Hand-over after the visit: table-top six-axis collaborative robot arm

The customer is a specialist robot builder that machines and assembles its own arms and sells them through dealers. It wants a small arm for loading, picking and testing on benches where people work alongside without a fence. It plans 1,000 a year. It cuts no gears and winds no motors, and only a small crew does the final assembly.

What the arm must do:
- Carry 3 kg at 622 mm reach, with every axis able to turn at 180°/s.
- Turn at least 300° on each axis, or 270° at the elbow.
- Return to a taught point within ±0.05 mm.
- Hold its pose with the load on when power fails or the stop button is pressed.
- Be guided by hand, keep within the contact limits of ISO/TS 15066, and have nothing along it that can catch a sleeve.
- Weigh no more than 17 kg, so that one person can set it up.
- Stand dust and splashes to IP54.

What it must fit:
- Table tops already drilled for four M6 screws on a 110 mm circle, with two 5 mm dowels on the same circle, midway between screws. The base must stay within a 150 mm circle, supply plug aside.
- Tools to ISO 9409-1-50-4-M6, fed with 24 V, 1 A and signals through an eight-pole M12 socket at the tool end.
- The customer's control box, which gives 48 V and at most 1,000 W through one cable with an eight-pole M20 plug.

Dealers do the repairs. They must be able to put right a failed axis in their own workshop with hand tools, without opening a gear or sending the arm back.

---

**1. The shoulder's load sets the drives**

The main static case is the arm stretched out level with 3 kg at 622 mm. With estimated link masses, J2 must hold (4.6×0.15 + 2.5×0.45 + 1.5×0.52 + 2.1×0.622 + 3×0.622)×9.81 ≈ 57 N m. The same sum about the elbow gives J3 about 25 N m. At J4 the tool face can lie √(102² + 100²) = 143 mm out. The load then asks 4.2 N m, and about 6 N m with the wrist's own weight. On a level arm that wrist pose puts the tool face 520 + 143 = 663 mm out, which raises J2's need to about 58 N m and J3's to 26. J5 needs less, and J6 only turns the load. J1 carries no weight in its turning direction, but all of J2's torque tilts its bearing.

**2. Links side by side, so the elbow can fold**

The links are 280 and 240 mm long, and the wrist adds 102 mm: 622 mm in all. With both tubes in one plane, bent 135°, their inner edges would cross 110 mm from the pivot, and the elbow would need a long fork. I set the upper arm 112 mm to the side and bring the forearm back with a curved elbow. The tubes then pass with 112 − 44.5 − 39.5 = 28 mm between them.

**3. A strain wave gear and a motor in every joint**

A planetary gear with 3 arcminutes of backlash would let the tip move 0.54 mm at 622 mm, over five times the 0.1 mm band. Strain wave units have practically none, and are hollow. The customer cuts no gears, so they are bought complete with their crossed roller bearings.

One drive size throughout would be simpler. But a large set of gear, motor and brake weighs 0.6 kg more than a small one. Three of them in the wrist add 0.6×9.81×(0.52 + 0.52 + 0.622) ≈ 10 N m at J2: 67 N m against a rated 63. So there are two sizes.

| | J1–J3 | J4–J6 |
|---|---|---|
| Gear | size 20, 120:1 | size 14, 100:1 |
| Motor | 0.8 N m | 0.26 N m |
| Output at 75%, less seal drag | 68 N m | 16 N m |
| Rated / peak | 63 / 100 N m | 11 / 28 N m |
| Highest static need | 58 N m | 6 N m |
| Brake through the gear | 0.7×120 = 84 N m | 0.2×100 = 20 N m |

At 180°/s the motors turn at 3,600 and 3,000 rpm. The drive boards limit the peaks. In a stop, gear losses raise the large brake's grip to 84/0.75 = 112 N m, just under the gear's 113 N m. A stop of J2 tilts J1's bearing by that torque, and a stop of J1 tilts J2's by nearly as much, so the large gear is ordered with 5.5 mm rollers for 135 N m.

**4. A drive unit that dealers can change**

Gear, motor, brake and encoders form one unit, built and run in on the bench. The motor carrier's spigot enters the gear case with 0.02 mm of play, so the housing takes no part in centring the gear.

Screws at the seams would be easy to reach, but they would need flanges outside the smooth barrels. Instead, the unit's output flange is screwed to the neighbouring link, the housing slides over the unit, and one ring of M3 screws is driven from the cap end. On a large joint that ring has ten screws on a 76 mm circle. At 112 N m each carries 295 N and needs 2.0 kN of preload at a friction of 0.15. A class 8.8 screw gives about 2.2 kN, so tightening must be controlled.

**5. Reading the output, not only the motor**

A cable tube bonded into the gear's output runs back through the hollow motor shaft, so both encoders sit under the cap. The 19-bit output ring resolves 2π×622/524,288 = 0.0075 mm at full reach. Comparing the encoders and the motor current also shows a collision, without torque sensors.

**6. Cables inside, and stops that don't rely on software**

Cables outside could catch a sleeve. Travel is 350° at most, so the loom can twist inside the cable tube and needs no slip rings. A rubber bush and a saddle grip it at the two ends, and the twist reaches no plug.

The 2.5 mm² motor bus is fused at 20 A. A separate feed supplies brakes and gate drivers, and a permit line holds a switch in each brake's return. Losing either closes the brakes. A third feed keeps processors and encoders alive. Only the bus cable goes on to the tool board, which makes the 24 V.

**7. Stiff skins, and seals at the seams**

The upper arm tube is 89 mm across with a 4 mm wall. Its section modulus is 21,700 mm³, so 112 N m bends it at 5 MPa; strength doesn't set the diameter, which follows the housing's 89 mm branch and so leaves no ledge.

An X-ring in each housing's nose runs on the output flange's hard-anodised rim. Its groove leaves a wall of 2.0 mm on large housings and 1.5 mm on small ones, less 0.8 mm at the zero notches. Caps close on silicone gaskets.

**Making it, for 1,000 arms a year**

- Housings and elbow: A356, gravity die cast round sand cores, because the rooms behind their screw rings are wider than the openings. Seats and bores are then machined.
- Foot, link tubes, tool ring and tool flange: 6061-T6, turned, milled and drilled. The foot's screw pockets lie close beside its neck, so a 14 mm cutter must reach 232 − 21 = 211 mm down to them. That allows only light cuts, and is to be tried first.
- Carriers, rear plates and encoder bridges: 6061-T6, turned, with notches for the leads. Output flanges: 7075-T6, hard anodised.
- Motor shafts and cable tubes: C45, turned and ground. The cable tubes are hardened for their seal.
- Caps in PC-ABS and loom saddles in PA6-GF30: injection moulded, with draft. Gaskets and loom bushes: compression moulded silicone.
- Foot cover: laser cut 5052 sheet.
- Drive and tool boards: FR4, one drive board for both joint sizes.
- Bought: gears, frameless motors, brakes, bearings, encoders, seals, connectors and fasteners.

**Assembly**

1. Build the motor on its carrier. Bond the cable tube into the gear, then join the two.
2. Add output flange, brake, encoders and loom, and run the unit in.
3. Lay the seam seals into the housings' noses. Join the bare housings, tubes and elbow through their open ends.
4. Fit socket and earth screw to the foot, screw J1's unit to it, mate the two plug pairs below and close the cover.
5. Screw J2's unit to the shoulder housing while that is bare, as its loom plugs in under J1's cap. Working outward, screw each other unit to its neighbouring link, slide on the housing and drive the screw ring.
6. Fit that joint's board, saddle, plugs, gasket and cap before going on to the next.
7. Plug and fit the tool end. Set the zeros by the notches, calibrate, and test the brakes.

For a repair, take off cap, saddle and board, and undo the ring. The housing slides away and frees the screws to the link. The unit's loom is also unplugged at its other end: under a neighbouring cap, in the foot or at the tool.

**Check against the brief**

- 3 kg at 622 mm: met by calculation, even with the tool face 663 mm out; J2 needs 58 of 63 N m, J3 26 of 63 and J4 6 of 11. J2's margin is thin and rests on estimated masses, so the finished links must be weighed and the sum redone. This takes the load's centre at the tool face; each 100 mm beyond it adds 2.9 N m.
- 180°/s: met by the motors' ratings: 300 W at 0.8 N m is 3,600 rpm, and 82 W at 0.26 N m is 3,000 rpm, just what the gears ask.
- Travel: met, 350° and 300° at the elbow. For J2 to use 300° above a table top, with the forearm folded up, the shoulder must stand at 280×sin 60° + 45.5 = 288 mm, so the foot carries it at 290. At 140 mm J2 could use only about 220°. The taller foot costs 0.5 kg, and at table height the stretched arm reaches √(622² − 290²) = 550 mm instead of 606. Limits are in software, with no hard stops, and the controller must also keep the links apart.
- ±0.05 mm: to be tested.
- Holding without power: met by calculation, 84 against 58 N m and 20 against 6.
- Hand guiding: a button is fitted; the feel is to be tested.
- ISO/TS 15066: missed at full speed and, until every joint's push is capped, at any speed; the rest is to be tested. Stretched out at 180°/s, the tool face moves at 3.14×0.622 = 1.95 m/s. The standard's 280 N on a chest of 25 N/mm allows 280/√(7.8×25,000) = 0.63 m/s: half the 13.5 kg that move and the 3 kg load, against a chest of 40 kg, count as 9.75×40/49.75 = 7.8 kg. So near people a safety-rated limit in the controller must hold every point of the arm to 0.6 m/s, which slows the stretched arm to about 55°/s. The 28 mm gap between the tubes can trap a hand, and they still overlap within the 270° asked. A hand on the table can be trapped too: 300 mm out, J2's rated torque alone presses with 63/0.3 = 210 N, where the standard allows 140 N. Besides a site assessment, a safety function must cap every joint's push, to forces still to be worked out and measured. Neither the speed limit nor that cap is in the model below yet, and both hold up the arm's release for work beside people.
- Nothing to catch a sleeve: met from base to tool end, where all cables run inside. The M12 socket stands 8.5 mm proud, and the tool's own cable is outside. That spot stays open: it needs a smooth guard over socket and plug, which isn't drawn yet.
- 17 kg: met, 15.5 kg.
- IP54: to be tested.
- Table and tool faces: met, with four M6 screw holes and two 5 mm dowel holes on 110 mm below, and four M6 threads on 50 mm inside a 63 mm rim at the tool. With its supply socket, the base stays within a 134 mm circle, where 150 is allowed.
- Tool supply: met, 24 V, 1 A and six signals on an eight-pole M12.
- 48 V, 1,000 W: met only if the controller shares the power. All axes at rated torque and full speed take 222×3.14/0.75 = 930 W before motor and board losses. That sharing isn't in the model yet, and its limit must be worked out with the losses. The eight-pole M20 socket is fitted.
- Dealer repair: met with hand tools and a closed gear. For J1 the foot must come off the table, because its plugs are reached from below.
- 1,000 a year: the processes suit it, but for the foot's deep screw pockets, whose milling is to be tried; the crew's hours are not costed.

Four margins stay thin: J2's 58 of 63 N m; the gears in a stop, at 112 of 113 and 27 of 28 N m; the preload of the large joints' M3 rings; and the large bearings' 135 N m tilting rating, which is scaled from the roller size and needs the gear supplier's confirmation. Before release, the brakes' highest torque must be agreed with their maker and the stop sums redone with it. The M3 preload must be worked out with the scatter of tightening; if it can fall below 2.0 kN, those screws need a higher class.

design.py (build123d, millimetres) builds the pieces and their assembly, and ends with product, the parts list, where each made piece names the folder of its shop programs. Its other words: bodies: what moves as one, the first standing still; joins: how the copies of a body hold; joints: a tree, each at 0 in the pose drawn; couples: gears, screws, belts and cables; cables: drawn only; order: each copy with the way it comes from, and how far; show: about six seconds of the product at work; stands: false if it is held, hung or bolted down; mounted: what a wall, door or bench holds; yearly: how many are made in a year; spec: the ratings, loads, sizes and flows of such a product; drives: what moves each axis; tools: tool points with their payload. Part 1 of 3:

FILE: design.py
"""Six-axis collaborative arm: 3 kg payload, 622 mm reach."""

import math
from collections import defaultdict
from types import SimpleNamespace

from build123d import *


ON_BASE = (Align.CENTER, Align.CENTER, Align.MIN)
FLIP, OUTWARD = Rot(180, 0, 0), Rot(0, 90, 0)

# ---------------------------------------------------------------- links and pose
SHOULDER_HEIGHT, UPPER_ARM, FOREARM = 290, 280, 240     # so high that J2 has its 300 degrees above a table top
FOOT_TURN, J1_ANGLE = -40, -50          # the foot's zero mark from +x; the shoulder from that mark
LEAN, RISE = 33, 31.5                   # upper arm back from upright; forearm above level
WRIST_RISE, TOOL_TILT, J6_ANGLE = 1, 5, 25

# ---------------------------------------------------------------- fits and screws
SEAM = 0.4                              # gap at a turning seam
SLIP, PILOT, BOND = 0.04, 0.08, 0.06    # play on diameter: close fits, the wide pilots of screwed faces, bonded seats
CLOSE = 0.02                            # play on diameter: the H6/h6 pilots that centre a motor on its gear
TIGHT = 0.02                            # under size: holes that hold a dowel
JOURNAL, FLOAT = 0.01, 0.01             # over size: the ground k5 journals, and the H6 seats in which the outer rings slide
LEAD = 0.5                              # lead-in chamfer
DRILL_POINT = 140
PITCH = {2: 0.4, 2.5: 0.45, 3: 0.5, 4: 0.7, 5: 0.8, 6: 1, 12: 1, 20: 1.5}
TAP_DRILL = {size: round(size - pitch, 2) for size, pitch in PITCH.items()}
CLEAR = {2: 2.4, 2.5: 2.9, 3: 3.4, 4: 4.5, 5: 5.5, 6: 6.6}
HEAD = {2: 3.8, 2.5: 4.5, 3: 5.5, 4: 7, 6: 10}      # ISO 4762
KEY = {2: 1.5, 2.5: 2, 3: 2.5, 4: 3, 6: 5}
COUNTERBORE = {2.5: 5, 3: 6, 4: 8}
MARK, WIDE_MARK = (2, 0.8, 2.5), (5, 1, 3.5)        # notches at the seams: the cutter's diameter, depth, length

# ---------------------------------------------------------------- what all joints share
BLEND = 8                               # between barrel and branch
STOCK = 1.5                             # on the machined faces of a casting
SEAT_DEPTH, SEAT_RING = 2, 15.5         # the recess in a link's face, and the thickness of that face
LINK_ENGAGE, ROOT_SCREWS, ROOT_ENGAGE = 7, 8, 6     # its two screw rings: for a drive unit, and for a link tube
DOWEL_D, DOWEL_L, DOWEL_ANGLE = 3, 8, 22.5
FLANGE_TOP, RIM_PLAY, RIM_LEAD = 5, 0.5, (0.5, 1.4)     # the output flange's rim is the seam seal's land; its lead-in, on a side and long
SEAM_CORD, SEAM_GLAND, SEAM_GROOVE = 1.78, 1.5, (1.4, 3.4)      # X-ring in the housing's nose, squeezed by 16%
SEAL_BORE_Z = 9                         # the housing's mouth reaches past the heads of the link screws, which turn in it
GEAR_Z, OUTER_Z, RACE_Z = 3, 6, 11.5
CUP_BOSS, CUP_WALL, CUP_ROOM = 3, 0.5, 1.5
BULKHEAD, SPOT_D, SPOT_DEPTH, CABLE_SLOT, CLOCK_HOLE = 8, 6.5, 1, 20, 3.1       # the ring in a housing that a drive unit is screwed to
CARRIER_SPIGOT, CARRIER_FLANGE, CARRIER_PILOT, CARRIER_WALL, CARRIER_RELIEF, CARRIER_ENGAGE = 4, 8, 5, 5, 0.5, 7
SCALLOP_GAP, SCALLOP_ROUND = 0.2, 3
CORD, GROOVE_W, GROOVE_DEPTH = 1, 1.4, 0.8
CAM_CIRCLE, CAM_SCREWS, CAM_HUB, CAM_ENGAGE, CAM_COLLAR = 20.5, 4, 6, 4, (30, 5.9)
COLLAR_LEAD, TUBE_LEAD = (1.25, 2.6), (0.75, 1.6)       # 25 degree lead-ins for the two lip seals: on a side, and long
FRONT_BEARING, REAR_BEARING, TUBE_BEARING = (25, 37, 7, 28.8), (17, 26, 5, 19.9), (12, 18, 4, 13.8)     # 6805, 6803, 6701: bore, outside, width, inner ring
FRONT_LIP_D, FRONT_LIP, REAR_LIP_D, REAR_LIP, REAR_BOSS = 34, 1.4, 22, 1, 31
CLIP, END_PLAY = (33.5, 38.5, 1.5), 0.1   # retaining ring of the front bearing: bore, groove, thickness; what it leaves the bearing
SHAFT_BORE, SHAFT_COLLAR, SHAFT_STEP, SHAFT_TAIL, SHAFT_FLAT, SHAFT_SEAL_W = 13, 28, 19.5, 16.5, 7.6, 4
TUBE_D, TUBE_BORE, TUBE_HEAD, TUBE_SEAL, TUBE_FLAT, FLAT_RUN_OUT = 12, 10, (15, 2), (16, 3), 5.7, 3
TUBE_MOUTH = -SEAT_DEPTH - TUBE_HEAD[1]
LINER, LINER_FLARE = (9.4, 10.09), (12, 0.3)
BUSH_SEAT, BUSH_H, BUSH_SQUEEZE = 12.5, 5, 0.25         # the rubber bush that grips the loom in the tube's head
WINDING, WINDING_GAP, PLATE_T, PLATE_SPIGOT, SPRING_H = 3.5, 0.5, 4, 2, 1
PLATE_SCREWS, PLATE_ANGLE, PLATE_ENGAGE = 4, 20, 6
LEAD_NOTCH, LEAD_NOTCH_DEPTH, NOTCH_ROUND = 12, PLATE_SPIGOT + WINDING + WINDING_GAP, 2.5       # way for the motor leads, opposite the branch
BRAKE_D, BRAKE_CIRCLE, BRAKE_SCREWS, BRAKE_GRIP, BRAKE_ENGAGE, BRAKE_ANGLE = 48, 41, 3, 7, 5, 60
ENCODER_D, ENCODER_T, ENCODER_GAP, ENCODER_LIP, SENSOR_R = 39, 4, 0.5, 0.5, 17
OUTPUT_DISC, CLAMP_D, CLAMP_H, CLAMP_SCREW = 1.5, 22, 6, (8.5, 3.5, 4)          # the output ring's hub, and where its screw's head bears
BRIDGE_D, BRIDGE_T, BRIDGE_HUB, BRIDGE_LIP, BRIDGE_WINDOW = 59, 2, (23, 4.5), (16.5, 1), 10
POST_CIRCLE, POST_ANGLE, POST_AF, POST_THREAD, POST_STUD = 54, 45, 4.5, 5, 3.5
BOARD_POST, BOARD_STUD = 9, 8
BOARD_D, BOARD_HOLE, BOARD_T, BOARD_SCREW_HOLE = 62, 13, 1.6, 2.7
BOARD_FLAT = 26                         # cut back toward the branch, where the loom bends down
LUG_LENGTH, CAP_SCREWS = 12, 4
GASKET_H, GASKET_SQUEEZE = 4, 0.6
CAP_WALL, CAP_CHAMFER, CAP_SINK, CAP_DRAFT = 2.5, 2, 8, 0.8
PROP_D, PROP_WALL, PROP_GAP = 4.5, 1, 0.4

# Sockets, all on top of the drive board, each with its plug in: width, length ahead of the solder pins, height
# A place is the middle of the pins, and its x points along the wires. Of a pair, the first serves the cable tube and the second the branch.
CHAIN_PLUG, CHAIN_AT = (10.2, 19.1, 5.2), (Pos(-13.2, 14) * Rot(0, 0, -90), Rot(0, 0, -25) * Pos(-3.5, 15))     # XT30PW-M and XT30U-F
BUS_PLUG, BUS_AT = (12.8, 7.5, 2), (Pos(9, -26.5) * Rot(0, 0, 90), Rot(0, 0, -20) * Pos(18.4, 0))               # Pico-Lock 1.5, 6 poles
MOTOR_PLUG, MOTOR_AT, MOTOR_PITCH = (16, 9, 2), Rot(0, 0, 180) * Pos(21.8, 0), 2                                # Pico-Lock 2.0, 6 poles
BRAKE_PLUG, BRAKE_AT = (6.8, 7.5, 2), Rot(0, 0, 65) * Pos(23.4, 0)                                              # Pico-Lock 1.5, 2 poles
SENSOR_PLUG, SENSOR_AT = (10, 6.7, 3), Rot(0, 0, 95) * Pos(23.5, 0)                                             # JST SH, 8 poles
PIN_TAIL = 0.7                          # how far a socket's solder pins reach behind its place
# XT30: its pins and their holes, where its body begins, its two solder pegs and their holes, and the plug's sleeved solder cups
POWER_PINS, POWER_PIN_D, POWER_BODY = (2.5, -2.5), 1.9, 4.1
POWER_PEGS, POWER_PEG_D, POWER_TAIL, POWER_CUP = ((10, 5.5), (10, -5.5)), 1, BOARD_T + 0.6, (3.2, 3.5)
KEEPER, KEEPER_Z = (3, 1.2), 1.5        # a blade in the cap, behind each chain plug: length, thickness; its tip above the board
# Ways for the leads past encoder bridge and read board, which all but fill the bulkhead's bore: angle, width; and their floor
LEAD_WAYS, LEAD_WAY_FLOOR = ((MOTOR_AT.orientation.Z, LEAD_NOTCH), (BRAKE_AT.orientation.Z, 6)), 25
READ_AT, THERMISTOR_PLUG, THERMISTOR_AT = SENSOR_AT * Pos(-1.5, 0), (4, 4.5, 3), Rot(0, 0, 155) * Pos(26.5, -2) * Rot(0, 0, 90)      # the read board's sockets

# The loom's four lines: diameter, colour, place in the flat row, in the cable tube and at the plug
PLUS, MINUS, BUS, SAFE = LOOM = [SimpleNamespace(d=d, finish=f"{colour} plastic", row=row, spot=spot, pin=pin) for d, colour, row, spot, pin in (
    (2.7, "red", -3.5, (-1.3, -2.8), POWER_PINS[0]), (2.7, "black", -0.8, (1.2, -0.6), POWER_PINS[1]),
    (2.9, "blue", 2, (-1.3, 1.8), -1.1), (1.3, "orange", 4.2, (1.2, 3.3), -3.75))]
# The saddle that clamps them to the drive board as they leave the tube, on a rubber pad and two soldered, tapped spacers
SADDLE_R, SADDLE_ANGLE, SADDLE_SCREWS = 11.3, -60, ((0, -8.5), (0, 8.5))
SADDLE_W, SADDLE_L, SADDLE_H, SADDLE_EAR, SADDLE_DRAFT = 5, 12.6, 4.3, 1.5, 1
SADDLE_AT = Rot(0, 0, SADDLE_ANGLE) * Pos(SADDLE_R, 0)
PAD_L, PAD_T, PAD_BITE = 10, 2, 0.3
NUT_D, NUT_H, NUT_HOLE, NUT_SPIGOT = 4.35, 1.5, 3, (2.8, 1.4)

# The far end of each link tube: a spigot and a shoulder, drawn tight by slanted screws from inside the housing
SPIGOT_RIM, SPIGOT_H, SPIGOT_WALL, SPIGOT_DOWEL = 11.5, 11, 9, 4.5
SLANT, SLANT_SPREAD, SLANT_GRIP, SLANT_ENGAGE = 55, 30, 7, 7
FACET_CUTTER, FACET_W, FACET_Z = 28, 8, -3      # the flats under their heads
FAR_COLLAR, ROOT_COLLAR = 18, 6
ROOT_RELIEF = 0.3                       # a tube's root bears on the floor of its recess, under the screws; its shoulder stands clear


def joint_sizes(**sizes):
    """One size of joint. Heights run from the face of the link that it drives (z = 0) toward its cap; the branch points to +x."""
    j = SimpleNamespace(**sizes)
    j.top = j.length + j.cap
    j.link_circle, j.link_angle = j.flange_d - 7, 180 / j.link_screws
    j.land_d = j.flange_d - PILOT
    j.gear_circle = j.gear_d - 6
    j.cup_z = GEAR_Z + j.race_w
    j.web_z = j.cup_z + j.cup_length
    j.carrier_nose = j.web_z + 0.5
    j.carrier_z = j.carrier_nose + CARRIER_SPIGOT
    j.bulkhead_z = j.carrier_z + CARRIER_FLANGE
    j.spot_z = j.bulkhead_z + BULKHEAD - SPOT_DEPTH
    j.carrier_d = j.stator_d + 2 * CARRIER_WALL
    j.carrier_circle = j.carrier_d + 6
    j.front_z = j.carrier_z + CLIP[2]
    j.lip_z = j.front_z + FRONT_BEARING[2] + END_PLAY
    j.bay_z = j.lip_z + FRONT_LIP
    j.stack_z = j.bay_z + WINDING_GAP + WINDING
    j.plate_z = j.stack_z + j.stack + WINDING + WINDING_GAP + PLATE_SPIGOT
    j.plate_circle = j.stator_d + CARRIER_WALL
    j.brake_z = j.plate_z + PLATE_T
    j.rear_z = j.brake_z - REAR_LIP - SPRING_H - REAR_BEARING[2]
    j.motor_ring_z = j.brake_z + j.brake + 0.5
    j.shaft_end = j.motor_ring_z + ENCODER_T - ENCODER_LIP
    j.bridge_z = j.motor_ring_z + ENCODER_T + ENCODER_GAP
    j.post = j.bridge_z - j.brake_z
    j.sensor_z = j.bridge_z + BRIDGE_T
    j.output_ring_z = j.bridge_z + BRIDGE_LIP[1] + TUBE_BEARING[2] + ENCODER_LIP
    j.tube_end = j.output_ring_z + CLAMP_H + 1
    j.board_z = j.sensor_z + BOARD_T + BOARD_POST
    j.spigot_r = j.branch_d / 2 - SPIGOT_RIM
    j.lug_d = j.cap_screw + 5
    j.window = j.root_circle - 11
    j.branch_face = Plane((j.branch, 0, j.branch_z), x_dir=(0, 0, 1), z_dir=(1, 0, 0))
    return j


LARGE = joint_sizes(
    name="Large", d=91, length=112, branch_d=89, branch=54, branch_z=58,
    cap=22, cap_flat=74, cap_circle=81, cap_angle=48, cap_screw=3, cap_screw_l=20, cap_sink_d=6.2,
    # size 20 gear, 60 mm motor
    bore=83, tube_wall=4, flange_d=84, link_screws=12, root_screw=4, root_circle=65,
    gear_d=70, gear_step=58, gear_recess=56, gear_head_z=8.5, gear_screw_l=50, roller_pitch=50, roller=5.5, race_w=13.5,
    cup_d=51, cup_length=29, cup_boss=32, spline_w=7.5,
    output_screw=6, output_screws=8, output_circle=32, output_engage=9, pin_circle=42, lobe_angle=0, scallop=13, clock_angle=180,
    stator_d=60, stator_bore=36, stack=20, brake=12, ratio=120, rated=63, peak=100)
SMALL = joint_sizes(
    name="Small", d=80, length=99, branch_d=79, branch=49.5, branch_z=52.5,
    cap=19, cap_flat=65, cap_circle=72, cap_angle=15, cap_screw=2.5, cap_screw_l=16, cap_sink_d=5.2,
    # size 14 gear, 50 mm motor
    bore=73, tube_wall=3.5, flange_d=74, link_screws=6, root_screw=3, root_circle=56,
    gear_d=55, gear_step=43, gear_recess=43, gear_head_z=10, gear_screw_l=40, roller_pitch=35, roller=3.5, race_w=12,
    cup_d=35.5, cup_length=23.5, cup_boss=24, spline_w=6,
    output_screw=4, output_screws=6, output_circle=23, output_engage=7, pin_circle=23, lobe_angle=30, scallop=16, clock_angle=160,
    stator_d=50, stator_bore=31, stack=13, brake=10, ratio=100, rated=11, peak=28)
SPEED = 180

# ---------------------------------------------------------------- foot
FOOT_D, FOOT_RIM, FOOT_CONE, FOOT_ROUND = 130, 16.5, 67.5, 15
FOOT_H = SHOULDER_HEIGHT - LARGE.branch_z
BOLT_CIRCLE, BOLT, BOLTS = 110, 6, 4
POCKET_Z, POCKET_TIP, POCKET_ROUND, POCKET_ANGLE = 21, 44.5, 7, 45
FOOT_BORE, FOOT_ROOF, FOOT_SEAT_ANGLE = 82, FOOT_H - 14, 10
TABLE_DOWEL, TABLE_DOWEL_DEPTH, TABLE_DOWEL_ANGLE = 5, 8, 45
COVER_D, COVER_T, COVER_SINK, COVER_PLAY = 100, 1.5, 5, 0.3
COVER_CIRCLE, COVER_ANGLE, COVER_ENGAGE = 91, 22.5, 6.5
INLET_ANGLE, INLET_Z, INLET_FACE, INLET_SPOT, INLET_THREAD = 135, 34, 52, 28, 20
EARTH_R, EARTH_ANGLE, EARTH_LUG_T, EARTH_LUG_TURN = 33, -67.5, 0.8, 60
POWER_PAIR, SIGNAL_PAIR, PAIR_Y = (10.2, 24, 5.2), (10, 25, 11), 12     # the loom's two plug pairs, clipped to the cover
PLUG_CLIP, CLIP_WALL = (16, 1.5, 6), 1                          # foot, its thickness, height of the jaws
FOOT_SEAT = Plane.XY.offset(FOOT_H).rotated((0, 0, FOOT_SEAT_ANGLE))
INLET = Rot(0, 0, INLET_ANGLE) * Pos(INLET_FACE, 0, INLET_Z) * OUTWARD

# ---------------------------------------------------------------- elbow and tubes
ELBOW_DROP, ELBOW_REACH, ELBOW_BEND, ELBOW_WALL = LARGE.branch, 58.5, 50, 4
ELBOW_END = Plane((ELBOW_REACH, 0, -ELBOW_DROP), x_dir=(0, 0, -1), z_dir=(1, 0, 0))
UPPER_TUBE = UPPER_ARM - 2 * LARGE.branch
FOREARM_TUBE = FOREARM - ELBOW_REACH - SMALL.branch

# ---------------------------------------------------------------- tool end
TOOL_RING_H, TOOL_BODY, TOOL_STEP = 13.5, 27.5, 6.5
TOOL_H = TOOL_BODY + TOOL_STEP
# ISO 9409-1-50-4-M6: rim 63 h8, recess 31.5 H7, four M6 and a 6 H7 dowel hole on 50
ISO_RIM, ISO_RECESS, ISO_DEPTH, ISO_CIRCLE, ISO_SCREW, ISO_DOWEL, ISO_ENGAGE = 63, 31.5, 6, 50, 6, 6, 7
TOOL_BORE, TOOL_ROOM, TOOL_SPIGOT = 64, 20.5, 2.5
TOOL_CIRCLE, TOOL_SCREWS, TOOL_ANGLE, TOOL_SINK, TOOL_SCREW_L = 72, 8, 22.5, 3.5, 30
TOOL_ENGAGE, TOOL_DOWEL_ANGLE = TOOL_SCREW_L - TOOL_BODY + TOOL_SINK, 135
PORT_ANGLE, BUTTON_ANGLE, PORT_Z, PORT_FACE, PORT_SPOT, PORT_THREAD = 225, 270, -13, 38.5, 16, 12
TOOL_BOARD_D, TOOL_BOARD_CIRCLE, TOOL_BOARD_ANGLE = 54, 44, 60
TOOL_SPACER, TOOL_BOARD_ENGAGE = 4, 4.4
PORT_PLUG, BUTTON_PLUG, TOOL_PLUG_R = SENSOR_PLUG, (4, *SENSOR_PLUG[1:]), 14            # JST SH, 8 and 2 poles
PORT_AT, BUTTON_AT = (Rot(0, 0, a) * Pos(TOOL_PLUG_R, 0) for a in (PORT_ANGLE, BUTTON_ANGLE))
TOOL_BUS_PLUG, TOOL_BUS_AT = (9, 5.8, 9.5), Pos(0, -5)                                  # JST ZE, upright, 4 poles, placed by its middle
PORT, BUTTON = (Rot(0, 0, a) * Pos(PORT_FACE, 0, PORT_Z) * OUTWARD for a in (PORT_ANGLE, BUTTON_ANGLE))


# ================================================================ features
def sin(degrees):
    return math.sin(math.radians(degrees))


def cos(degrees):
    return math.cos(math.radians(degrees))


def tan(degrees):
    return math.tan(math.radians(degrees))


def circle_of(diameter, count, start=0):
    """The (x, y) of a bolt circle."""
    return [(diameter / 2 * cos(start + 360 * k / count), diameter / 2 * sin(start + 360 * k / count)) for k in range(count)]


class Round(float):
    """In a profile, a corner that is rounded to this radius; a plain number chamfers it."""


def outline(profile):
    """A closed profile of (r, z[, corner]) as (r, z, radius of the arc that ends there: + turns left, 0 is a line)."""
    points = []
    for before, corner, after in zip(profile[-1:] + profile[:-1], profile, profile[1:] + profile[:1]):
        if len(corner) == 2:
            points.append((*corner, 0))
            continue
        at, size = Vector(corner[:2]), corner[2]
        back, on = (Vector(before[:2]) - at).normalized(), (Vector(after[:2]) - at).normalized()
        rounded = isinstance(size, Round)
        leg = size / tan(back.get_angle(on) / 2) if rounded else size
        start, end = at + back * leg, at + on * leg
        points += [(start.X, start.Y, 0), (end.X, end.Y, math.copysign(size, on.cross(back).Z) if rounded else 0)]
    return points


def section(profile):
    """The half section of a piece that is turned about Z."""
    points = outline(profile)
    with BuildSketch(Plane.XZ) as half:
        with BuildLine():
            for start, end in zip(points[-1:] + points[:-1], points):
                if end[2]:
                    RadiusArc(start[:2], end[:2], -end[2])
                else:
                    Line(start[:2], end[:2])
        make_face()
    return half.sketch


def ring(bore, outside, z0, z1, *edge):
    """The profile of a plain ring."""
    return [(bore / 2, z0, *edge), (outside / 2, z0, *edge), (outside / 2, z1, *edge), (bore / 2, z1, *edge)]


class Turned(BasePartObject):
    """A profile revolved about the Z of each current location."""

    def __init__(self, profile, mode=Mode.ADD):
        with BuildPart(mode=Mode.PRIVATE) as body:
            revolve(section(profile), Axis.Z)
        super().__init__(body.part, mode=mode)


def point_length(d):
    return d / 2 / tan(DRILL_POINT / 2)


def tap_depth(size, engage):
    return round(engage + 1.6 * PITCH[size], 1)


def tap_drill_depth(size, engage):
    return round(tap_depth(size, engage) + 2 * PITCH[size], 1)


def plain_hole(d, depth, above=0):
    Turned([(0, above), (0, -depth), (d / 2, -depth), (d / 2, above)], Mode.SUBTRACT)


def tapped_hole(size, engage, above=0):
    """A blind thread for a screw that reaches so far in."""
    core, thread, drilled = TAP_DRILL[size], tap_depth(size, engage), tap_drill_depth(size, engage)
    Turned([(0, above), (0, -drilled - point_length(core)), (core / 2, -drilled), (core / 2, -thread), (size / 2, -thread), (size / 2, above)], Mode.SUBTRACT)


def dowel_hole(d, depth):
    """A blind reamed hole, drilled a millimetre deeper."""
    core = round(d - 0.2, 1)
    Turned([(0, 0), (0, -depth - 1 - point_length(core)), (core / 2, -depth - 1), (core / 2, -depth), (d / 2, -depth), (d / 2, 0)], Mode.SUBTRACT)


def sunk_hole(size, sink, depth):
    """A clearance hole with a counterbore for a socket screw."""
    plain_hole(CLEAR[size], depth)
    plain_hole(COUNTERBORE[size], sink)


def mark_radius(d, mark=MARK):
    return d / 2 + mark[0] / 2 - mark[1]


def zero_mark(face, d, angle=0, mark=MARK):
    """A small notch in the rim of a face of diameter d. The two at a turning seam meet in the middle of the joint's range."""
    with Locations(face), PolarLocations(mark_radius(d, mark), 1, angle):
        plain_hole(mark[0], mark[2])


def link_screws(j):
    return circle_of(j.link_circle, j.link_screws, j.link_angle)


def root_screws(j):
    return circle_of(j.root_circle, ROOT_SCREWS)


def seat_dowel(j):
    return circle_of(j.root_circle, 1, DOWEL_ANGLE)[0]


def link_seat_holes(j, face, unit=True, tube=False):
    """Dowel hole and screw ring in the floor of the recess that takes a drive unit or a link tube."""
    with Locations(face.offset(-SEAT_DEPTH)):
        if unit:
            with Locations(*link_screws(j)):
                tapped_hole(3, LINK_ENGAGE)
        if tube:
            with Locations(*root_screws(j)):
                tapped_hole(j.root_screw, ROOT_ENGAGE)
        with Locations(seat_dowel(j)):
            dowel_hole(DOWEL_D - TIGHT, DOWEL_L / 2)


def link_seat(j, face, **takes):
    with Locations(face):
        Turned([(0, 0), (0, -SEAT_DEPTH), (j.flange_d / 2, -SEAT_DEPTH), (j.flange_d / 2, -0.3), (j.flange_d / 2 + 0.3, 0)], Mode.SUBTRACT)
    link_seat_holes(j, face, **takes)


SLANT_ANGLES = [side + spread for side in (0, 180) for spread in (-SLANT_SPREAD, SLANT_SPREAD)]


def slanted_screws(j):
    """Where the four slanted screws leave the spigot, in the branch face's frame; Z looks back at the driver, through an end of the barrel."""
    return [Rot(0, 0, angle) * Pos(j.spigot_r, 0, SPIGOT_H / 2) * Rot(0, SLANT + 180, 0) for angle in SLANT_ANGLES]


def facet_r(j, z):
    """How far from the branch's axis the flat under a slanted screw's head lies, at height z."""
    return j.spigot_r - SLANT_GRIP / sin(SLANT) + (SPIGOT_H / 2 - z) / tan(SLANT)


def spigot_dowel(j):
    return 0, j.branch_d / 2 - SPIGOT_DOWEL


def carrier_screws(j):
    """One in each lobe of the carrier's flange, but for those at the cable slot and opposite it."""
    return [(x, y) for x, y in circle_of(j.carrier_circle, j.link_screws, j.lobe_angle) if abs(y) > CABLE_SLOT / 2]


def carrier_dowel(j):
    """Clocks the drive unit in its housing."""
    return circle_of(j.carrier_circle, 1, j.clock_angle)[0]


def gear_screws(j):
    """They pass through the gear's bearing and case into the carrier."""
    return circle_of(j.gear_circle, j.link_screws, j.lobe_angle)


def output_screws(j):
    return circle_of(j.output_circle, j.output_screws)


def output_pins(j):
    """Two pins between the output screws pass the gear's torque to the flange."""
    return circle_of(j.pin_circle, 2, 180 / j.output_screws)


# ================================================================ housings
def tee(j, nose=SEAM, rear=0, branch=0):
    """The outside of a joint housing: a barrel and a branch, blended."""
    with BuildPart() as body:
        with Locations((0, 0, nose)):
            Cylinder(j.d / 2, j.length + rear - nose, rotation=(0, 0, 180), align=ON_BASE)
        with BuildSketch(j.branch_face.offset(branch)):
            Circle(j.branch_d / 2)
        extrude(amount=-j.branch - branch)
        fillet([e for e in body.edges() if e.geom_type not in (GeomType.LINE, GeomType.CIRCLE)], BLEND)
    return body.part


def branch_way(j, spigot, beyond=0):
    """The cored passage through the branch, along the Z of its face. In a spigot it narrows by a cone, on which the flats are milled."""
    if not spigot:
        return [(0, -SEAT_RING), (j.window / 2, -SEAT_RING), (j.window / 2, beyond), (0, beyond)]
    room, mouth = j.spigot_r - 2, j.spigot_r - SPIGOT_WALL
    cone_z = lambda r: (facet_r(j, 0) - 1 - r) * tan(SLANT)
    return [(0, -SEAT_RING), (room, -SEAT_RING), (room, cone_z(room), Round(2)), (mouth, cone_z(mouth), Round(2)), (mouth, SPIGOT_H + beyond), (0, SPIGOT_H + beyond)]


def housing_room(j, spigot, beyond=0):
    """The cored inside: the barrel with its bulkhead and stock for its bores, the branch, and the lugs for the cap screws."""
    nose, pilot, under, over = j.bore / 2 - STOCK, j.carrier_d / 2 - STOCK, j.bulkhead_z - STOCK, j.bulkhead_z + BULKHEAD
    with BuildPart() as room:
        with BuildSketch(j.branch_face.offset(-SEAT_RING)):
            Circle(j.branch_d / 2 - 5)
        extrude(amount=SEAT_RING - j.branch)
        with Locations((0, 0, under)):
            Cylinder(j.d, over - under, align=ON_BASE, mode=Mode.SUBTRACT)
        fillet(room.edges().filter_by(lambda edge: edge.center().X > 1), 2)
        revolve(section([(0, -beyond), (nose, -beyond), (nose, under, Round(STOCK)), (pilot, under), (pilot, over), (j.bore / 2, over, Round(STOCK)),
                         (j.bore / 2, j.length + beyond), (0, j.length + beyond)]), Axis.Z)
        # the slot lets the loom and its plugs through to the branch
        with Locations((0, 0, under - STOCK)):
            Box(j.branch - SEAT_RING, CABLE_SLOT, BULKHEAD + 3 * STOCK, align=(Align.MIN, Align.CENTER, Align.MIN))
        with Locations(j.branch_face):
            Turned(branch_way(j, spigot, beyond))
        with PolarLocations(j.cap_circle / 2, CAP_SCREWS, j.cap_angle):
            foot = j.length - LUG_LENGTH
            Turned([(0, foot - 1), (j.lug_d / 2, foot - 1, Round(3)), (j.lug_d / 2, j.length + beyond), (0, j.length + beyond)], Mode.SUBTRACT)
    return room.part


def housing_seats(j):
    """The drive unit enters by the nose and passes only these machined bores: for its output flange, its carrier's flange, and its pilot. (Diameter, height of the floor)."""
    return [(j.flange_d + RIM_PLAY, SEAL_BORE_Z), (j.bore, j.bulkhead_z), (j.carrier_d, j.bulkhead_z + BULKHEAD)]


def seam_groove(j):
    """The seam seal stands still in the housing's nose, so nothing rubs on the casting: root diameter, from, to."""
    return j.land_d + 2 * SEAM_GLAND, *SEAM_GROOVE


def branch_mark(spigot):
    """A link seat's mark looks toward the nose, to meet the next housing's; the mark at a link tube's seam looks toward the cap."""
    return 0 if spigot else 180


def housing(j, spigot, **takes):
    """A joint housing. Its branch has a link seat, or the spigot that enters a link tube."""
    with BuildPart() as body:
        add(tee(j))
        if spigot:
            with Locations(j.branch_face):
                Turned([(0, 0), (j.spigot_r - SLIP / 2, 0), (j.spigot_r - SLIP / 2, SPIGOT_H, LEAD), (0, SPIGOT_H)])
        add(housing_room(j, spigot), mode=Mode.SUBTRACT)
        seats, mouth = [(0, SEAM)], SEAM
        for d, floor in housing_seats(j):
            seats += [(d / 2 + LEAD, mouth), (d / 2, mouth + LEAD), (d / 2, floor)]
            mouth = floor
        revolve(section([*seats, (0, mouth)]), Axis.Z, mode=Mode.SUBTRACT)
        Turned(ring(0, *seam_groove(j)), Mode.SUBTRACT)
        with Locations((0, 0, j.spot_z)):
            with Locations(*carrier_screws(j)):
                plain_hole(CLEAR[3], BULKHEAD - SPOT_DEPTH)
                plain_hole(SPOT_D, 0, above=SPOT_DEPTH + STOCK)
            with Locations(carrier_dowel(j)):
                plain_hole(CLOCK_HOLE, BULKHEAD - SPOT_DEPTH, above=SPOT_DEPTH + STOCK)
        with Locations((0, 0, j.length)), PolarLocations(j.cap_circle / 2, CAP_SCREWS, j.cap_angle):
            tapped_hole(j.cap_screw, 2 * j.cap_screw)
        if spigot:
            for angle in SLANT_ANGLES:
                with BuildSketch(j.branch_face.offset(FACET_Z).rotated((angle, 0, 0))), Locations((facet_r(j, FACET_Z) - FACET_CUTTER / 2, 0)):
                    SlotCenterToCenter(FACET_W, FACET_CUTTER, rotation=90)
                extrude(amount=SPIGOT_H, taper=90 - SLANT, mode=Mode.SUBTRACT)
            with Locations(*(j.branch_face.location * at for at in slanted_screws(j))):
                plain_hole(CLEAR[4], 3, above=SLANT_GRIP + 1)
            with Locations(j.branch_face), Locations(spigot_dowel(j)):
                dowel_hole(DOWEL_D - TIGHT, DOWEL_L / 2)
        else:
            link_seat(j, j.branch_face, **takes)
        zero_mark(Plane((0, 0, SEAM), x_dir=(1, 0, 0), z_dir=(0, 0, -1)), j.d, 180)
        zero_mark(j.branch_face, j.branch_d, branch_mark(spigot))
    return body.part


def make_shoulder_housing():
    """One carries J2's drive unit and the other the upper arm tube, so it has both screw rings."""
    return housing(LARGE, spigot=False, tube=True)


def make_elbow_housing():
    return housing(LARGE, spigot=True)


def make_forearm_housing():
    return housing(SMALL, spigot=True)


def make_wrist_housing():
    return housing(SMALL, spigot=False)


# ================================================================ caps
def cap_outside(j):
    base, rim = j.length + GASKET_H, j.top - CAP_CHAMFER
    return [(0, base), (j.d / 2, base), (j.d / 2 - (rim - base) * tan(CAP_DRAFT), rim, Round(0.8)), (j.cap_flat / 2, j.top), (0, j.top)]


def cap_room(j):
    """The hollow of a cap, less its four screw bosses, its four props and its two keepers."""
    base, rim = j.length + GASKET_H, j.top - CAP_CHAMFER - CAP_WALL
    inside, lean = j.d / 2 - CAP_WALL, (j.top - base) * tan(CAP_DRAFT)
    with BuildPart() as room:
        revolve(section([(0, base), (inside, base), (inside - lean, rim + 0.4, Round(1)), (j.cap_flat / 2, j.top - CAP_WALL), (0, j.top - CAP_WALL)]), Axis.Z)
        with PolarLocations(j.cap_circle / 2, CAP_SCREWS, j.cap_angle):
            Turned([(0, base), (j.lug_d / 2, base), (j.lug_d / 2 + lean, j.top), (0, j.top)], Mode.SUBTRACT)
        # a push on the cap lands on the board's screws and their posts, not on its parts
        with PolarLocations(POST_CIRCLE / 2, 4, POST_ANGLE):
            tip, r, taper = j.board_z + BOARD_T + 2.5 + PROP_GAP, PROP_D / 2, 0.15
            Turned([(r - PROP_WALL, tip), (r, tip), (r + taper, j.top), (r - PROP_WALL - taper, j.top)], Mode.SUBTRACT)
        # a keeper stands between the wires of each chain plug, which can't back out while the cap is on
        with BuildSketch(Plane.XY.offset(j.board_z + BOARD_T + KEEPER_Z)):
            with Locations(*CHAIN_AT), Locations((CHAIN_PLUG[1] + PROP_GAP, 0)):
                Rectangle(*KEEPER, align=(Align.MIN, Align.CENTER))
        extrude(amount=CHAIN_PLUG[2], taper=-CAP_DRAFT, mode=Mode.SUBTRACT)
    return room.part


def cap_stop(j):
    """A sleeve that passes the gasket and stands on the housing, so that the screw can't crush the gasket."""
    r = CLEAR[j.cap_screw] / 2 + 1
    return [(0, j.length), (r, j.length), (r + 0.06, j.length + GASKET_H), (0, j.length + GASKET_H)]


def cap_screw_way(j):
    seat, r = j.top - CAP_SINK, CLEAR[j.cap_screw] / 2
    return [(0, j.length), (r - 0.1, j.length), (r + 0.05, seat), (j.cap_sink_d / 2 - 0.1, seat), (j.cap_sink_d / 2, j.top), (0, j.top)]


def cap(j):
    with BuildPart() as body:
        revolve(section(cap_outside(j)), Axis.Z)
        add(cap_room(j), mode=Mode.SUBTRACT)
        with PolarLocations(j.cap_circle / 2, CAP_SCREWS, j.cap_angle):
            Turned(cap_stop(j))
            Turned(cap_screw_way(j), Mode.SUBTRACT)
    return body.part


def gasket(j):
    """The band under a cap, drawn free: the cap's rim squeezes its raised land."""
    r, land = j.d / 2, GASKET_H + GASKET_SQUEEZE
    with BuildPart() as body:
        revolve(section([(j.bore / 2, 0), (r, 0), (r, GASKET_H - 0.6), (r - 0.6, GASKET_H), (r - 0.6, land), (j.bore / 2, land)]), Axis.Z)
        with PolarLocations(j.cap_circle / 2, CAP_SCREWS, j.cap_angle):
            Cylinder(j.lug_d / 2, land, align=ON_BASE)
            Cylinder(cap_stop(j)[2][0], land, align=ON_BASE, mode=Mode.SUBTRACT)
    return body.part


def make_large_cap():
    return cap(LARGE)


def make_small_cap():
    return cap(SMALL)


def make_large_gasket():
    return gasket(LARGE)


def make_small_gasket():
    return gasket(SMALL)


# ================================================================ foot
def foot_profile():
    j = LARGE
    return [(COVER_D / 2, 0, LEAD), (FOOT_D / 2, 0, LEAD), (FOOT_D / 2, FOOT_RIM, Round(FOOT_ROUND)), (j.d / 2, FOOT_CONE, Round(FOOT_ROUND)),
            (j.d / 2, FOOT_H), (j.flange_d / 2, FOOT_H, 0.3), (j.flange_d / 2, FOOT_H - SEAT_DEPTH), (j.window / 2, FOOT_H - SEAT_DEPTH, LEAD),
            (j.window / 2, FOOT_ROOF, LEAD), (FOOT_BORE / 2, FOOT_ROOF, Round(2)), (FOOT_BORE / 2, COVER_SINK, LEAD), (COVER_D / 2, COVER_SINK)]


def make_foot():
    with BuildPart() as body:
        revolve(section(foot_profile()), Axis.Z)
        with BuildSketch(Plane.XY.offset(POCKET_Z), mode=Mode.PRIVATE) as pocket:
            flank = FOOT_D / 2 - POCKET_TIP
            Polygon((POCKET_TIP, 0), (FOOT_D / 2, -flank * tan(POCKET_ANGLE)), (FOOT_D / 2, flank * tan(POCKET_ANGLE)), align=None)
            fillet(pocket.vertices().sort_by(Axis.X)[0], POCKET_ROUND)
        with BuildSketch(Plane.XY.offset(POCKET_Z)):
            with PolarLocations(0, BOLTS):
                add(pocket.sketch_local)
        extrude(amount=FOOT_H, mode=Mode.SUBTRACT)
        with Locations((0, 0, POCKET_Z)), PolarLocations(BOLT_CIRCLE / 2, BOLTS):
            plain_hole(CLEAR[BOLT], POCKET_Z)
        link_seat_holes(LARGE, FOOT_SEAT)
        zero_mark(Plane.XY.offset(FOOT_H), LARGE.d)
        # dowel holes for the table, cover screws, earth screw and inlet
        with Locations(*(Pos(x, y) * FLIP for x, y in circle_of(BOLT_CIRCLE, 2, TABLE_DOWEL_ANGLE))):
            dowel_hole(TABLE_DOWEL, TABLE_DOWEL_DEPTH)
        with Locations(*(Pos(x, y, COVER_SINK) * FLIP for x, y in circle_of(COVER_CIRCLE, 4, COVER_ANGLE))):
            tapped_hole(3, COVER_ENGAGE)
        with Locations(Rot(0, 0, EARTH_ANGLE) * Pos(EARTH_R, 0, FOOT_H)):
            plain_hole(3, FOOT_H - FOOT_ROOF)
        with Locations(INLET):
            plain_hole(INLET_SPOT, 0, above=FOOT_D / 2)
            plain_hole(INLET_THREAD, INLET_FACE / 2)
    return body.part


def make_foot_cover():
    """Closes the foot from below."""
    with BuildPart() as body:
        with BuildSketch():
            Circle(COVER_D / 2 - COVER_PLAY)
            with PolarLocations(COVER_CIRCLE / 2, 4, COVER_ANGLE):
                Circle(CLEAR[3] / 2, mode=Mode.SUBTRACT)
        extrude(amount=COVER_T)
    return body.part


# ================================================================ elbow and link tubes
def bend(wall=0):
    """The elbow's sweep from the J3 face to the forearm, narrowing smoothly from the one diameter to the other."""
    steps, big, small = 8, LARGE.d / 2 - wall, SMALL.branch_d / 2 - wall
    stations = [(0, 0, 0, big)]
    for k in range(1, steps):
        angle, part = 90 * k / steps, k / steps
        stations.append(((ELBOW_BEND + 2) * (1 - cos(angle)), -(ELBOW_DROP - ELBOW_BEND) - ELBOW_BEND * sin(angle), angle, big + (small - big) * part ** 2 * (3 - 2 * part)))
    stations.append((ELBOW_REACH, -ELBOW_DROP, 90, small))
    with BuildPart() as body:
        for x, z, angle, r in stations:
            with BuildSketch(Plane((x, 0, z), x_dir=(0, 1, 0), z_dir=(sin(angle), 0, -cos(angle)))):
                Circle(r)
        loft()
    return body.part


def elbow_room(beyond=0):
    """The cored inside, with a screw ring left at each end."""
    with BuildPart() as room:
        add(bend(ELBOW_WALL))
        split(bisect_by=Plane.XY.offset(-SEAT_RING + 2), keep=Keep.BOTTOM)
        split(bisect_by=ELBOW_END.offset(-SEAT_RING + 3), keep=Keep.BOTTOM)
        fillet(room.faces().filter_by(GeomType.PLANE).edges(), 2)
        for j, face in ((LARGE, Plane.XY), (SMALL, ELBOW_END)):
            with Locations(face.offset(-SEAT_RING - 2)):
                Cylinder(j.window / 2, SEAT_RING + 2 + beyond, align=ON_BASE)
    return room.part


def make_elbow():
    with BuildPart() as body:
        add(bend())
        add(elbow_room(), mode=Mode.SUBTRACT)
        link_seat(LARGE, Plane.XY)
        link_seat(SMALL, ELBOW_END, unit=False, tube=True)
        zero_mark(Plane.XY, LARGE.d)    # J3's
    return body.part


def link_tube_hollow(j, length):
    """Between its two collars the tube is bored out to a thin wall: diameter, from, to."""
    return j.branch_d - 2 * j.tube_wall, ROOT_COLLAR, length - FAR_COLLAR


def link_tube_profile(j, length):
    r, spigot, bore = j.branch_d / 2, (j.flange_d - PILOT) / 2, j.window / 2 + 1
    hollow, start, end = link_tube_hollow(j, length)
    return [(bore, -SEAT_DEPTH, LEAD), (spigot, -SEAT_DEPTH, LEAD), (spigot, ROOT_RELIEF), (r, ROOT_RELIEF, 0.2), (r, length, 0.2),
            (j.spigot_r, length, LEAD), (j.spigot_r, end), (hollow / 2, end), (hollow / 2, start), (bore, start)]


def tube_end(length):
    """The face of the housing's branch at the far end of a link tube."""
    return Pos(0, 0, length) * FLIP


def link_tube(j, length):
    with BuildPart() as body:
        revolve(section(link_tube_profile(j, length)), Axis.Z)
        with Locations((0, 0, ROOT_COLLAR)):
            with Locations(*root_screws(j)):
                plain_hole(CLEAR[j.root_screw], ROOT_COLLAR + SEAT_DEPTH)
            with Locations(seat_dowel(j)):
                plain_hole(DOWEL_D + SLIP, ROOT_COLLAR + SEAT_DEPTH)
        # slots in the far collar let the root screws and their driver through
        with BuildSketch(Plane.XY.offset(length - FAR_COLLAR)):
            with PolarLocations(j.root_circle / 2 - 4, ROOT_SCREWS):
                SlotCenterToCenter(8, COUNTERBORE[j.root_screw])
        extrude(amount=FAR_COLLAR, mode=Mode.SUBTRACT)
        with Locations(*(tube_end(length) * at for at in slanted_screws(j))):
            tapped_hole(4, SLANT_ENGAGE, above=3)
        with Locations(tube_end(length) * Pos(spigot_dowel(j)) * FLIP):
            dowel_hole(DOWEL_D + SLIP, DOWEL_L / 2 + 0.5)
    return body.part


def make_upper_arm_tube():
    return link_tube(LARGE, UPPER_TUBE)


def make_forearm_tube():
    return link_tube(SMALL, FOREARM_TUBE)


# ================================================================ turned pieces inside a joint
def output_flange_profile(j):
    """Its rim is hard anodised and greased, and the seam seal runs on it."""
    rim, recess, bore = j.land_d / 2, (j.roller_pitch + CLOSE) / 2, TUBE_HEAD[0] / 2 + 0.25
    return [(bore, -SEAT_DEPTH, 0.3), (rim, -SEAT_DEPTH, LEAD), (rim, FLANGE_TOP - RIM_LEAD[1]), (rim - RIM_LEAD[0], FLANGE_TOP),
            (recess, FLANGE_TOP, 0.3), (recess, GEAR_Z), (bore, GEAR_Z, 0.3)]


def cut_groove(root, start, end):
    Turned(ring(root, root + 4, start, end), Mode.SUBTRACT)


def output_flange(j):
    """Screwed to the gear from below. Its rim reaches out beyond the gear, so that the whole drive unit is screwed to its link from above."""
    with BuildPart() as body:
        revolve(section(output_flange_profile(j)), Axis.Z)
        through = FLANGE_TOP + SEAT_DEPTH
        with Locations((0, 0, FLANGE_TOP)):
            with Locations(*link_screws(j)):
                plain_hole(CLEAR[3], through)
            with Locations(*output_screws(j)):
                plain_hole(CLEAR[j.output_screw], through)
            with Locations(seat_dowel(j), *output_pins(j)):
                plain_hole(DOWEL_D + SLIP, through)
    return body.part


def cable_tube_profile(j, stock=0):
    """With so much stock on its outside, for grinding. Its head bears on the gear's inner ring, and holds the liner's flare and the loom's bush."""
    r, floor, (cone, cone_l) = (TUBE_D - CLOSE) / 2, TUBE_MOUTH + BUSH_H + LINER_FLARE[1], TUBE_LEAD
    return [(BUSH_SEAT / 2, TUBE_MOUTH, 0.3), (TUBE_HEAD[0] / 2, TUBE_MOUTH, 0.3), (TUBE_HEAD[0] / 2, GEAR_Z, 0.3), (r + stock, GEAR_Z),
            (r + stock, j.tube_end - cone_l * (1 + stock / cone)), (r - cone, j.tube_end), (TUBE_BORE / 2, j.tube_end), (TUBE_BORE / 2, floor), (BUSH_SEAT / 2, floor)]


def flat_floor(j):
    """Where the tube's flat would end if its run-out weren't round."""
    return j.output_ring_z + OUTPUT_DISC - FLAT_RUN_OUT - 0.3


def cable_tube(j):
    """Hardened and ground, for the tube seal and the tube bearing. The flat that clocks the output encoder's ring runs out in an arc, so the seal's lip meets no step."""
    with BuildPart() as body:
        revolve(section(cable_tube_profile(j)), Axis.Z)
        with BuildSketch(Plane.XZ), Locations((-TUBE_FLAT, flat_floor(j))):
            RectangleRounded(TUBE_D, 3 * CLAMP_H, FLAT_RUN_OUT, align=(Align.MAX, Align.MIN))
        extrude(amount=TUBE_D / 2, both=True, mode=Mode.SUBTRACT)
    return body.part


def carrier_profile(j):
    """The spigot that enters the gear and the one bore for shaft seal and front bearing are turned in the same chucking."""
    spigot, flange, pilot, wall = (j.gear_recess - CLOSE) / 2, j.bore / 2 - 0.5, (j.carrier_d - SLIP) / 2, (j.carrier_d - CARRIER_RELIEF) / 2
    seat, stator, pilot_end = (FRONT_BEARING[1] + FLOAT) / 2, j.stator_d / 2, j.bulkhead_z + CARRIER_PILOT
    return [(seat, j.carrier_nose, LEAD), (spigot, j.carrier_nose, LEAD), (spigot, j.carrier_z), (flange, j.carrier_z, 0.3), (flange, j.bulkhead_z, 0.3),
            (pilot, j.bulkhead_z), (pilot, pilot_end), (wall, pilot_end + 1), (wall, j.plate_z, 0.3), (stator, j.plate_z, LEAD), (stator, j.stack_z),
            (stator - 1, j.stack_z), (stator - 1, j.bay_z), (FRONT_LIP_D / 2, j.bay_z, 0.3), (FRONT_LIP_D / 2, j.lip_z), (seat, j.lip_z)]


def spigot_groove(j):
    """For the O-ring that keeps the gear's grease in: root diameter, from, to."""
    middle = j.carrier_z - CARRIER_SPIGOT / 2
    return j.gear_recess - 2 * GROOVE_DEPTH, middle - GROOVE_W / 2, middle + GROOVE_W / 2


def clip_groove(j):
    """The front bearing's outer ring is shut in between this groove's ring and the carrier's lip: diameter, from, to."""
    return CLIP[1], j.front_z - CLIP[2], j.front_z + END_PLAY


def scallop_floor(j):
    return j.carrier_d / 2 + SCALLOP_GAP


def motor_carrier(j):
    with BuildPart() as body:
        revolve(section(carrier_profile(j)), Axis.Z)
        cut_groove(*spigot_groove(j))
        Turned(ring(0, *clip_groove(j)), Mode.SUBTRACT)
        # scallops between the flange's lobes let the link screws and their driver through
        with BuildSketch(Plane.XY.offset(j.carrier_z)):
            with PolarLocations(scallop_floor(j), j.link_screws, j.lobe_angle + j.link_angle):
                RectangleRounded(2 * CARRIER_FLANGE, j.scallop, SCALLOP_ROUND, align=(Align.MIN, Align.CENTER))
        extrude(amount=CARRIER_FLANGE, mode=Mode.SUBTRACT)
        with Locations((0, 0, j.bulkhead_z)):
            with Locations(*carrier_screws(j)):
                plain_hole(3, CARRIER_FLANGE)
            with Locations(carrier_dowel(j)):
                dowel_hole(DOWEL_D - TIGHT, DOWEL_L / 2)
        with Locations(*(Pos(x, y, j.carrier_z) * FLIP for x, y in gear_screws(j))):
            tapped_hole(3, j.gear_head_z + j.gear_screw_l - j.carrier_z)
        with Locations((0, 0, j.plate_z)), PolarLocations(j.plate_circle / 2, PLATE_SCREWS, PLATE_ANGLE):
            tapped_hole(2.5, PLATE_ENGAGE)
        with Locations((-j.plate_circle / 2, 0, j.plate_z - LEAD_NOTCH_DEPTH)):
            Box(3 * CARRIER_WALL, LEAD_NOTCH, 20, align=ON_BASE, mode=Mode.SUBTRACT)
    return body.part


def shaft_profile(j, stock=0):
    """With so much stock on the two journals, for grinding."""
    front, rear = (FRONT_BEARING[0] + JOURNAL) / 2 + stock, (REAR_BEARING[0] + JOURNAL) / 2 + stock
    rotor, tail, seal = (FRONT_BEARING[0] - BOND) / 2, (SHAFT_TAIL - SLIP) / 2, TUBE_SEAL[0] / 2
    collar_z, rotor_end, bearing_end = j.front_z + FRONT_BEARING[2], j.stack_z + j.stack + 1, j.rear_z + REAR_BEARING[2]
    return [(seal, j.web_z, 0.3), (front, j.web_z, LEAD), (front, collar_z), (SHAFT_COLLAR / 2, collar_z, 0.3), (SHAFT_COLLAR / 2, j.stack_z, 0.3),
            (rotor, j.stack_z), (rotor, rotor_end, LEAD), (SHAFT_STEP / 2, rotor_end), (SHAFT_STEP / 2, j.rear_z), (rear, j.rear_z),
            (rear, bearing_end), (tail, bearing_end + 1), (tail, j.shaft_end, 0.3), (SHAFT_BORE / 2, j.shaft_end, 0.3),
            (SHAFT_BORE / 2, j.web_z + TUBE_SEAL[1]), (seal, j.web_z + TUBE_SEAL[1])]


def motor_shaft(j):
    with BuildPart() as body:
        revolve(section(shaft_profile(j)), Axis.Z)
        with Locations(*(Pos(x, y, j.web_z) * FLIP for x, y in circle_of(CAM_CIRCLE, CAM_SCREWS))):
            tapped_hole(2, CAM_ENGAGE)
        # the flat drives the brake's hub and takes the encoder ring's set screw
        with Locations((SHAFT_FLAT, 0, j.brake_z)):
            Box(5, SHAFT_TAIL, 30, align=(Align.MIN, Align.CENTER, Align.MIN), mode=Mode.SUBTRACT)
    return body.part


def rear_plate_profile(j):
    nose, pilot, rim, seat = j.plate_z - PLATE_SPIGOT, (j.stator_d - SLIP) / 2, (j.carrier_d - CARRIER_RELIEF) / 2, (REAR_BEARING[1] + FLOAT) / 2
    boss_z, floor = j.rear_z - LEAD, j.brake_z - REAR_LIP
    return [(seat, boss_z, LEAD), (REAR_BOSS / 2, boss_z, 0.3), (REAR_BOSS / 2, nose), (pilot, nose, LEAD), (pilot, j.plate_z), (rim, j.plate_z, 0.3),
            (rim, j.brake_z, 0.3), (REAR_LIP_D / 2, j.brake_z, 0.3), (REAR_LIP_D / 2, floor), (seat, floor)]

def rear_plate(j):
    with BuildPart() as body:
        revolve(section(rear_plate_profile(j)), Axis.Z)
        through = PLATE_T + PLATE_SPIGOT
        with Locations((0, 0, j.brake_z)):
            with PolarLocations(j.plate_circle / 2, PLATE_SCREWS, PLATE_ANGLE):
                plain_hole(CLEAR[2.5], through)
            with Locations(*circle_of(POST_CIRCLE, 4, POST_ANGLE), *circle_of(BRAKE_CIRCLE, BRAKE_SCREWS, BRAKE_ANGLE)):
                plain_hole(2.5, through)
        with BuildSketch(Plane.XY.offset(j.plate_z)):
            with Locations((-j.stator_d / 2 - 0.5, 0)):
                RectangleRounded(3 * CARRIER_WALL, LEAD_NOTCH, NOTCH_ROUND, align=(Align.MAX, Align.CENTER))
        extrude(amount=PLATE_T, mode=Mode.SUBTRACT)
    return body.part


def bridge_profile():
    (hub, top), (lip, floor), seat = BRIDGE_HUB, BRIDGE_LIP, TUBE_BEARING[1] - JOURNAL
    return [(lip / 2, 0, 0.3), (BRIDGE_D / 2, 0, 0.3), (BRIDGE_D / 2, BRIDGE_T, 0.3), (hub / 2, BRIDGE_T), (hub / 2, top, 0.3), (seat / 2, top, 0.3), (seat / 2, floor), (lip / 2, floor)]


def lead_ways():
    """The notches in which motor and brake leads lie while the drive unit slides into its housing."""
    with BuildSketch() as notches:
        for angle, width in LEAD_WAYS:
            with PolarLocations(LEAD_WAY_FLOOR, 1, angle):
                RectangleRounded(2 * CARRIER_WALL, width, NOTCH_ROUND, align=(Align.MIN, Align.CENTER))
    return notches.sketch


def make_encoder_bridge():
    """Carries the bearing that steadies the cable tube right under the output encoder's ring, and the read board. The motor's sensor looks through its window."""
    with BuildPart() as body:
        revolve(section(bridge_profile()), Axis.Z)
        with Locations((0, 0, BRIDGE_T)):
            with PolarLocations(POST_CIRCLE / 2, 4, POST_ANGLE):
                plain_hole(CLEAR[2.5], BRIDGE_T)
            with Locations((0, SENSOR_R)):
                plain_hole(BRIDGE_WINDOW, BRIDGE_T)
        extrude(lead_ways(), amount=BRIDGE_T, mode=Mode.SUBTRACT)
    return body.part


def make_large_output_flange():
    return output_flange(LARGE)


def make_small_output_flange():
    return output_flange(SMALL)


def make_large_cable_tube():
    return cable_tube(LARGE)


def make_small_cable_tube():
    return cable_tube(SMALL)


def make_large_motor_carrier():
    return motor_carrier(LARGE)


def make_small_motor_carrier():
    return motor_carrier(SMALL)


def make_large_motor_shaft():
    return motor_shaft(LARGE)


def make_small_motor_shaft():
    return motor_shaft(SMALL)


def make_large_rear_plate():
    return rear_plate(LARGE)


def make_small_rear_plate():
    return rear_plate(SMALL)


# ================================================================ the loom's two grips in each joint
def make_loom_bush():
    """Drawn free: the tube's head squeezes it, and its holes are a tenth smaller than the lines."""
    with BuildPart() as body:
        revolve(section([(0, 0), (BUSH_SEAT / 2 + BUSH_SQUEEZE, 0), (BUSH_SEAT / 2 + BUSH_SQUEEZE, BUSH_H, LEAD), (0, BUSH_H)]), Axis.Z)
        for line in LOOM:
            with Locations((*line.spot, BUSH_H)):
                plain_hole(round(0.9 * line.d, 1), BUSH_H)
    return body.part


def saddle_blank():
    with BuildPart() as body:
        with BuildSketch():
            SlotCenterPoint((0, 0), SADDLE_SCREWS[1], SADDLE_W)
        extrude(amount=SADDLE_EAR)
        with BuildSketch(Plane.XY.offset(SADDLE_EAR)):
            Rectangle(SADDLE_W, SADDLE_L)
        extrude(amount=SADDLE_H - SADDLE_EAR, taper=SADDLE_DRAFT)
    return body.part


def make_loom_saddle():
    """With its ears down on the spacers, its stepped roof presses every line into the pad."""
    high, low = (PAD_T - PAD_BITE + line.d - NUT_H for line in (PLUS, SAFE))
    side, step_y = PAD_L / 2 + 0.1, SAFE.row - SAFE.d / 2
    with BuildPart() as body:
        add(saddle_blank())
        with BuildSketch(Plane.YZ) as window:
            Polygon((-side, 0), (side, 0), (side - 0.1, low), (step_y + 0.1, low), (step_y, high), (0.1 - side, high), align=None)
            fillet(window.vertices().filter_by_position(Axis.Y, low / 2, high), 0.3)
        extrude(amount=SADDLE_W, both=True, mode=Mode.SUBTRACT)
        with Locations((0, 0, SADDLE_EAR)), Locations(*SADDLE_SCREWS):
            plain_hole(CLEAR[2], SADDLE_EAR)
    return body.part


# ================================================================ boards
def make_drive_board():
    with BuildPart() as body:
        with BuildSketch():
            Circle(BOARD_D / 2)
            split(bisect_by=Plane.YZ.offset(BOARD_FLAT), keep=Keep.BOTTOM)
            Circle(BOARD_HOLE / 2, mode=Mode.SUBTRACT)
            with PolarLocations(POST_CIRCLE / 2, 4, POST_ANGLE):
                Circle(BOARD_SCREW_HOLE / 2, mode=Mode.SUBTRACT)
            with Locations(*CHAIN_AT):
                with Locations(*((0, y) for y in POWER_PINS)):
                    Circle(POWER_PIN_D / 2, mode=Mode.SUBTRACT)
                with Locations(*POWER_PEGS):
                    Circle(POWER_PEG_D / 2, mode=Mode.SUBTRACT)
            with Locations(SADDLE_AT), Locations(*SADDLE_SCREWS):
                Circle(NUT_HOLE / 2, mode=Mode.SUBTRACT)
        extrude(amount=BOARD_T)
    return body.part


def make_tool_board():
    with BuildPart() as body:
        with BuildSketch():
            Circle(TOOL_BOARD_D / 2)
            with PolarLocations(TOOL_BOARD_CIRCLE / 2, 3, TOOL_BOARD_ANGLE):
                Circle(BOARD_SCREW_HOLE / 2, mode=Mode.SUBTRACT)
        extrude(amount=BOARD_T)
    return body.part


# ================================================================ tool end
def tool_ring_profile():
    j, spigot, end = SMALL, (TOOL_BORE - PILOT) / 2, -TOOL_RING_H - TOOL_SPIGOT
    return [(j.window / 2, end, LEAD), (spigot, end, LEAD), (spigot, -TOOL_RING_H), (j.d / 2, -TOOL_RING_H, 0.2), (j.d / 2, 0),
            (j.flange_d / 2, 0, 0.3), (j.flange_d / 2, -SEAT_DEPTH), (j.window / 2, -SEAT_DEPTH, LEAD)]


def make_tool_ring():
    with BuildPart() as body:
        revolve(section(tool_ring_profile()), Axis.Z)
        link_seat_holes(SMALL, Plane.XY)
        zero_mark(Plane.XY, SMALL.d, 180)   # J6's
        with Locations(*(Pos(x, y, -TOOL_RING_H) * FLIP for x, y in circle_of(TOOL_CIRCLE, TOOL_SCREWS, TOOL_ANGLE))):
            tapped_hole(3, TOOL_ENGAGE)
        with Locations(*(Pos(x, y, -TOOL_RING_H) * FLIP for x, y in circle_of(TOOL_CIRCLE, 1, TOOL_DOWEL_ANGLE))):
            dowel_hole(DOWEL_D - TIGHT, DOWEL_L / 2)
    return body.part


def tool_flange_profile():
    r, rim = SMALL.d / 2, (ISO_RIM - SLIP / 2) / 2
    return [(0, ISO_DEPTH - TOOL_H), (ISO_RECESS / 2, ISO_DEPTH - TOOL_H), (ISO_RECESS / 2, -TOOL_H, LEAD), (rim, -TOOL_H, LEAD), (rim, -TOOL_BODY),
            (r, -TOOL_BODY, LEAD), (r, 0, 0.2), (TOOL_BORE / 2, 0, LEAD), (TOOL_BORE / 2, -TOOL_ROOM), (0, -TOOL_ROOM)]
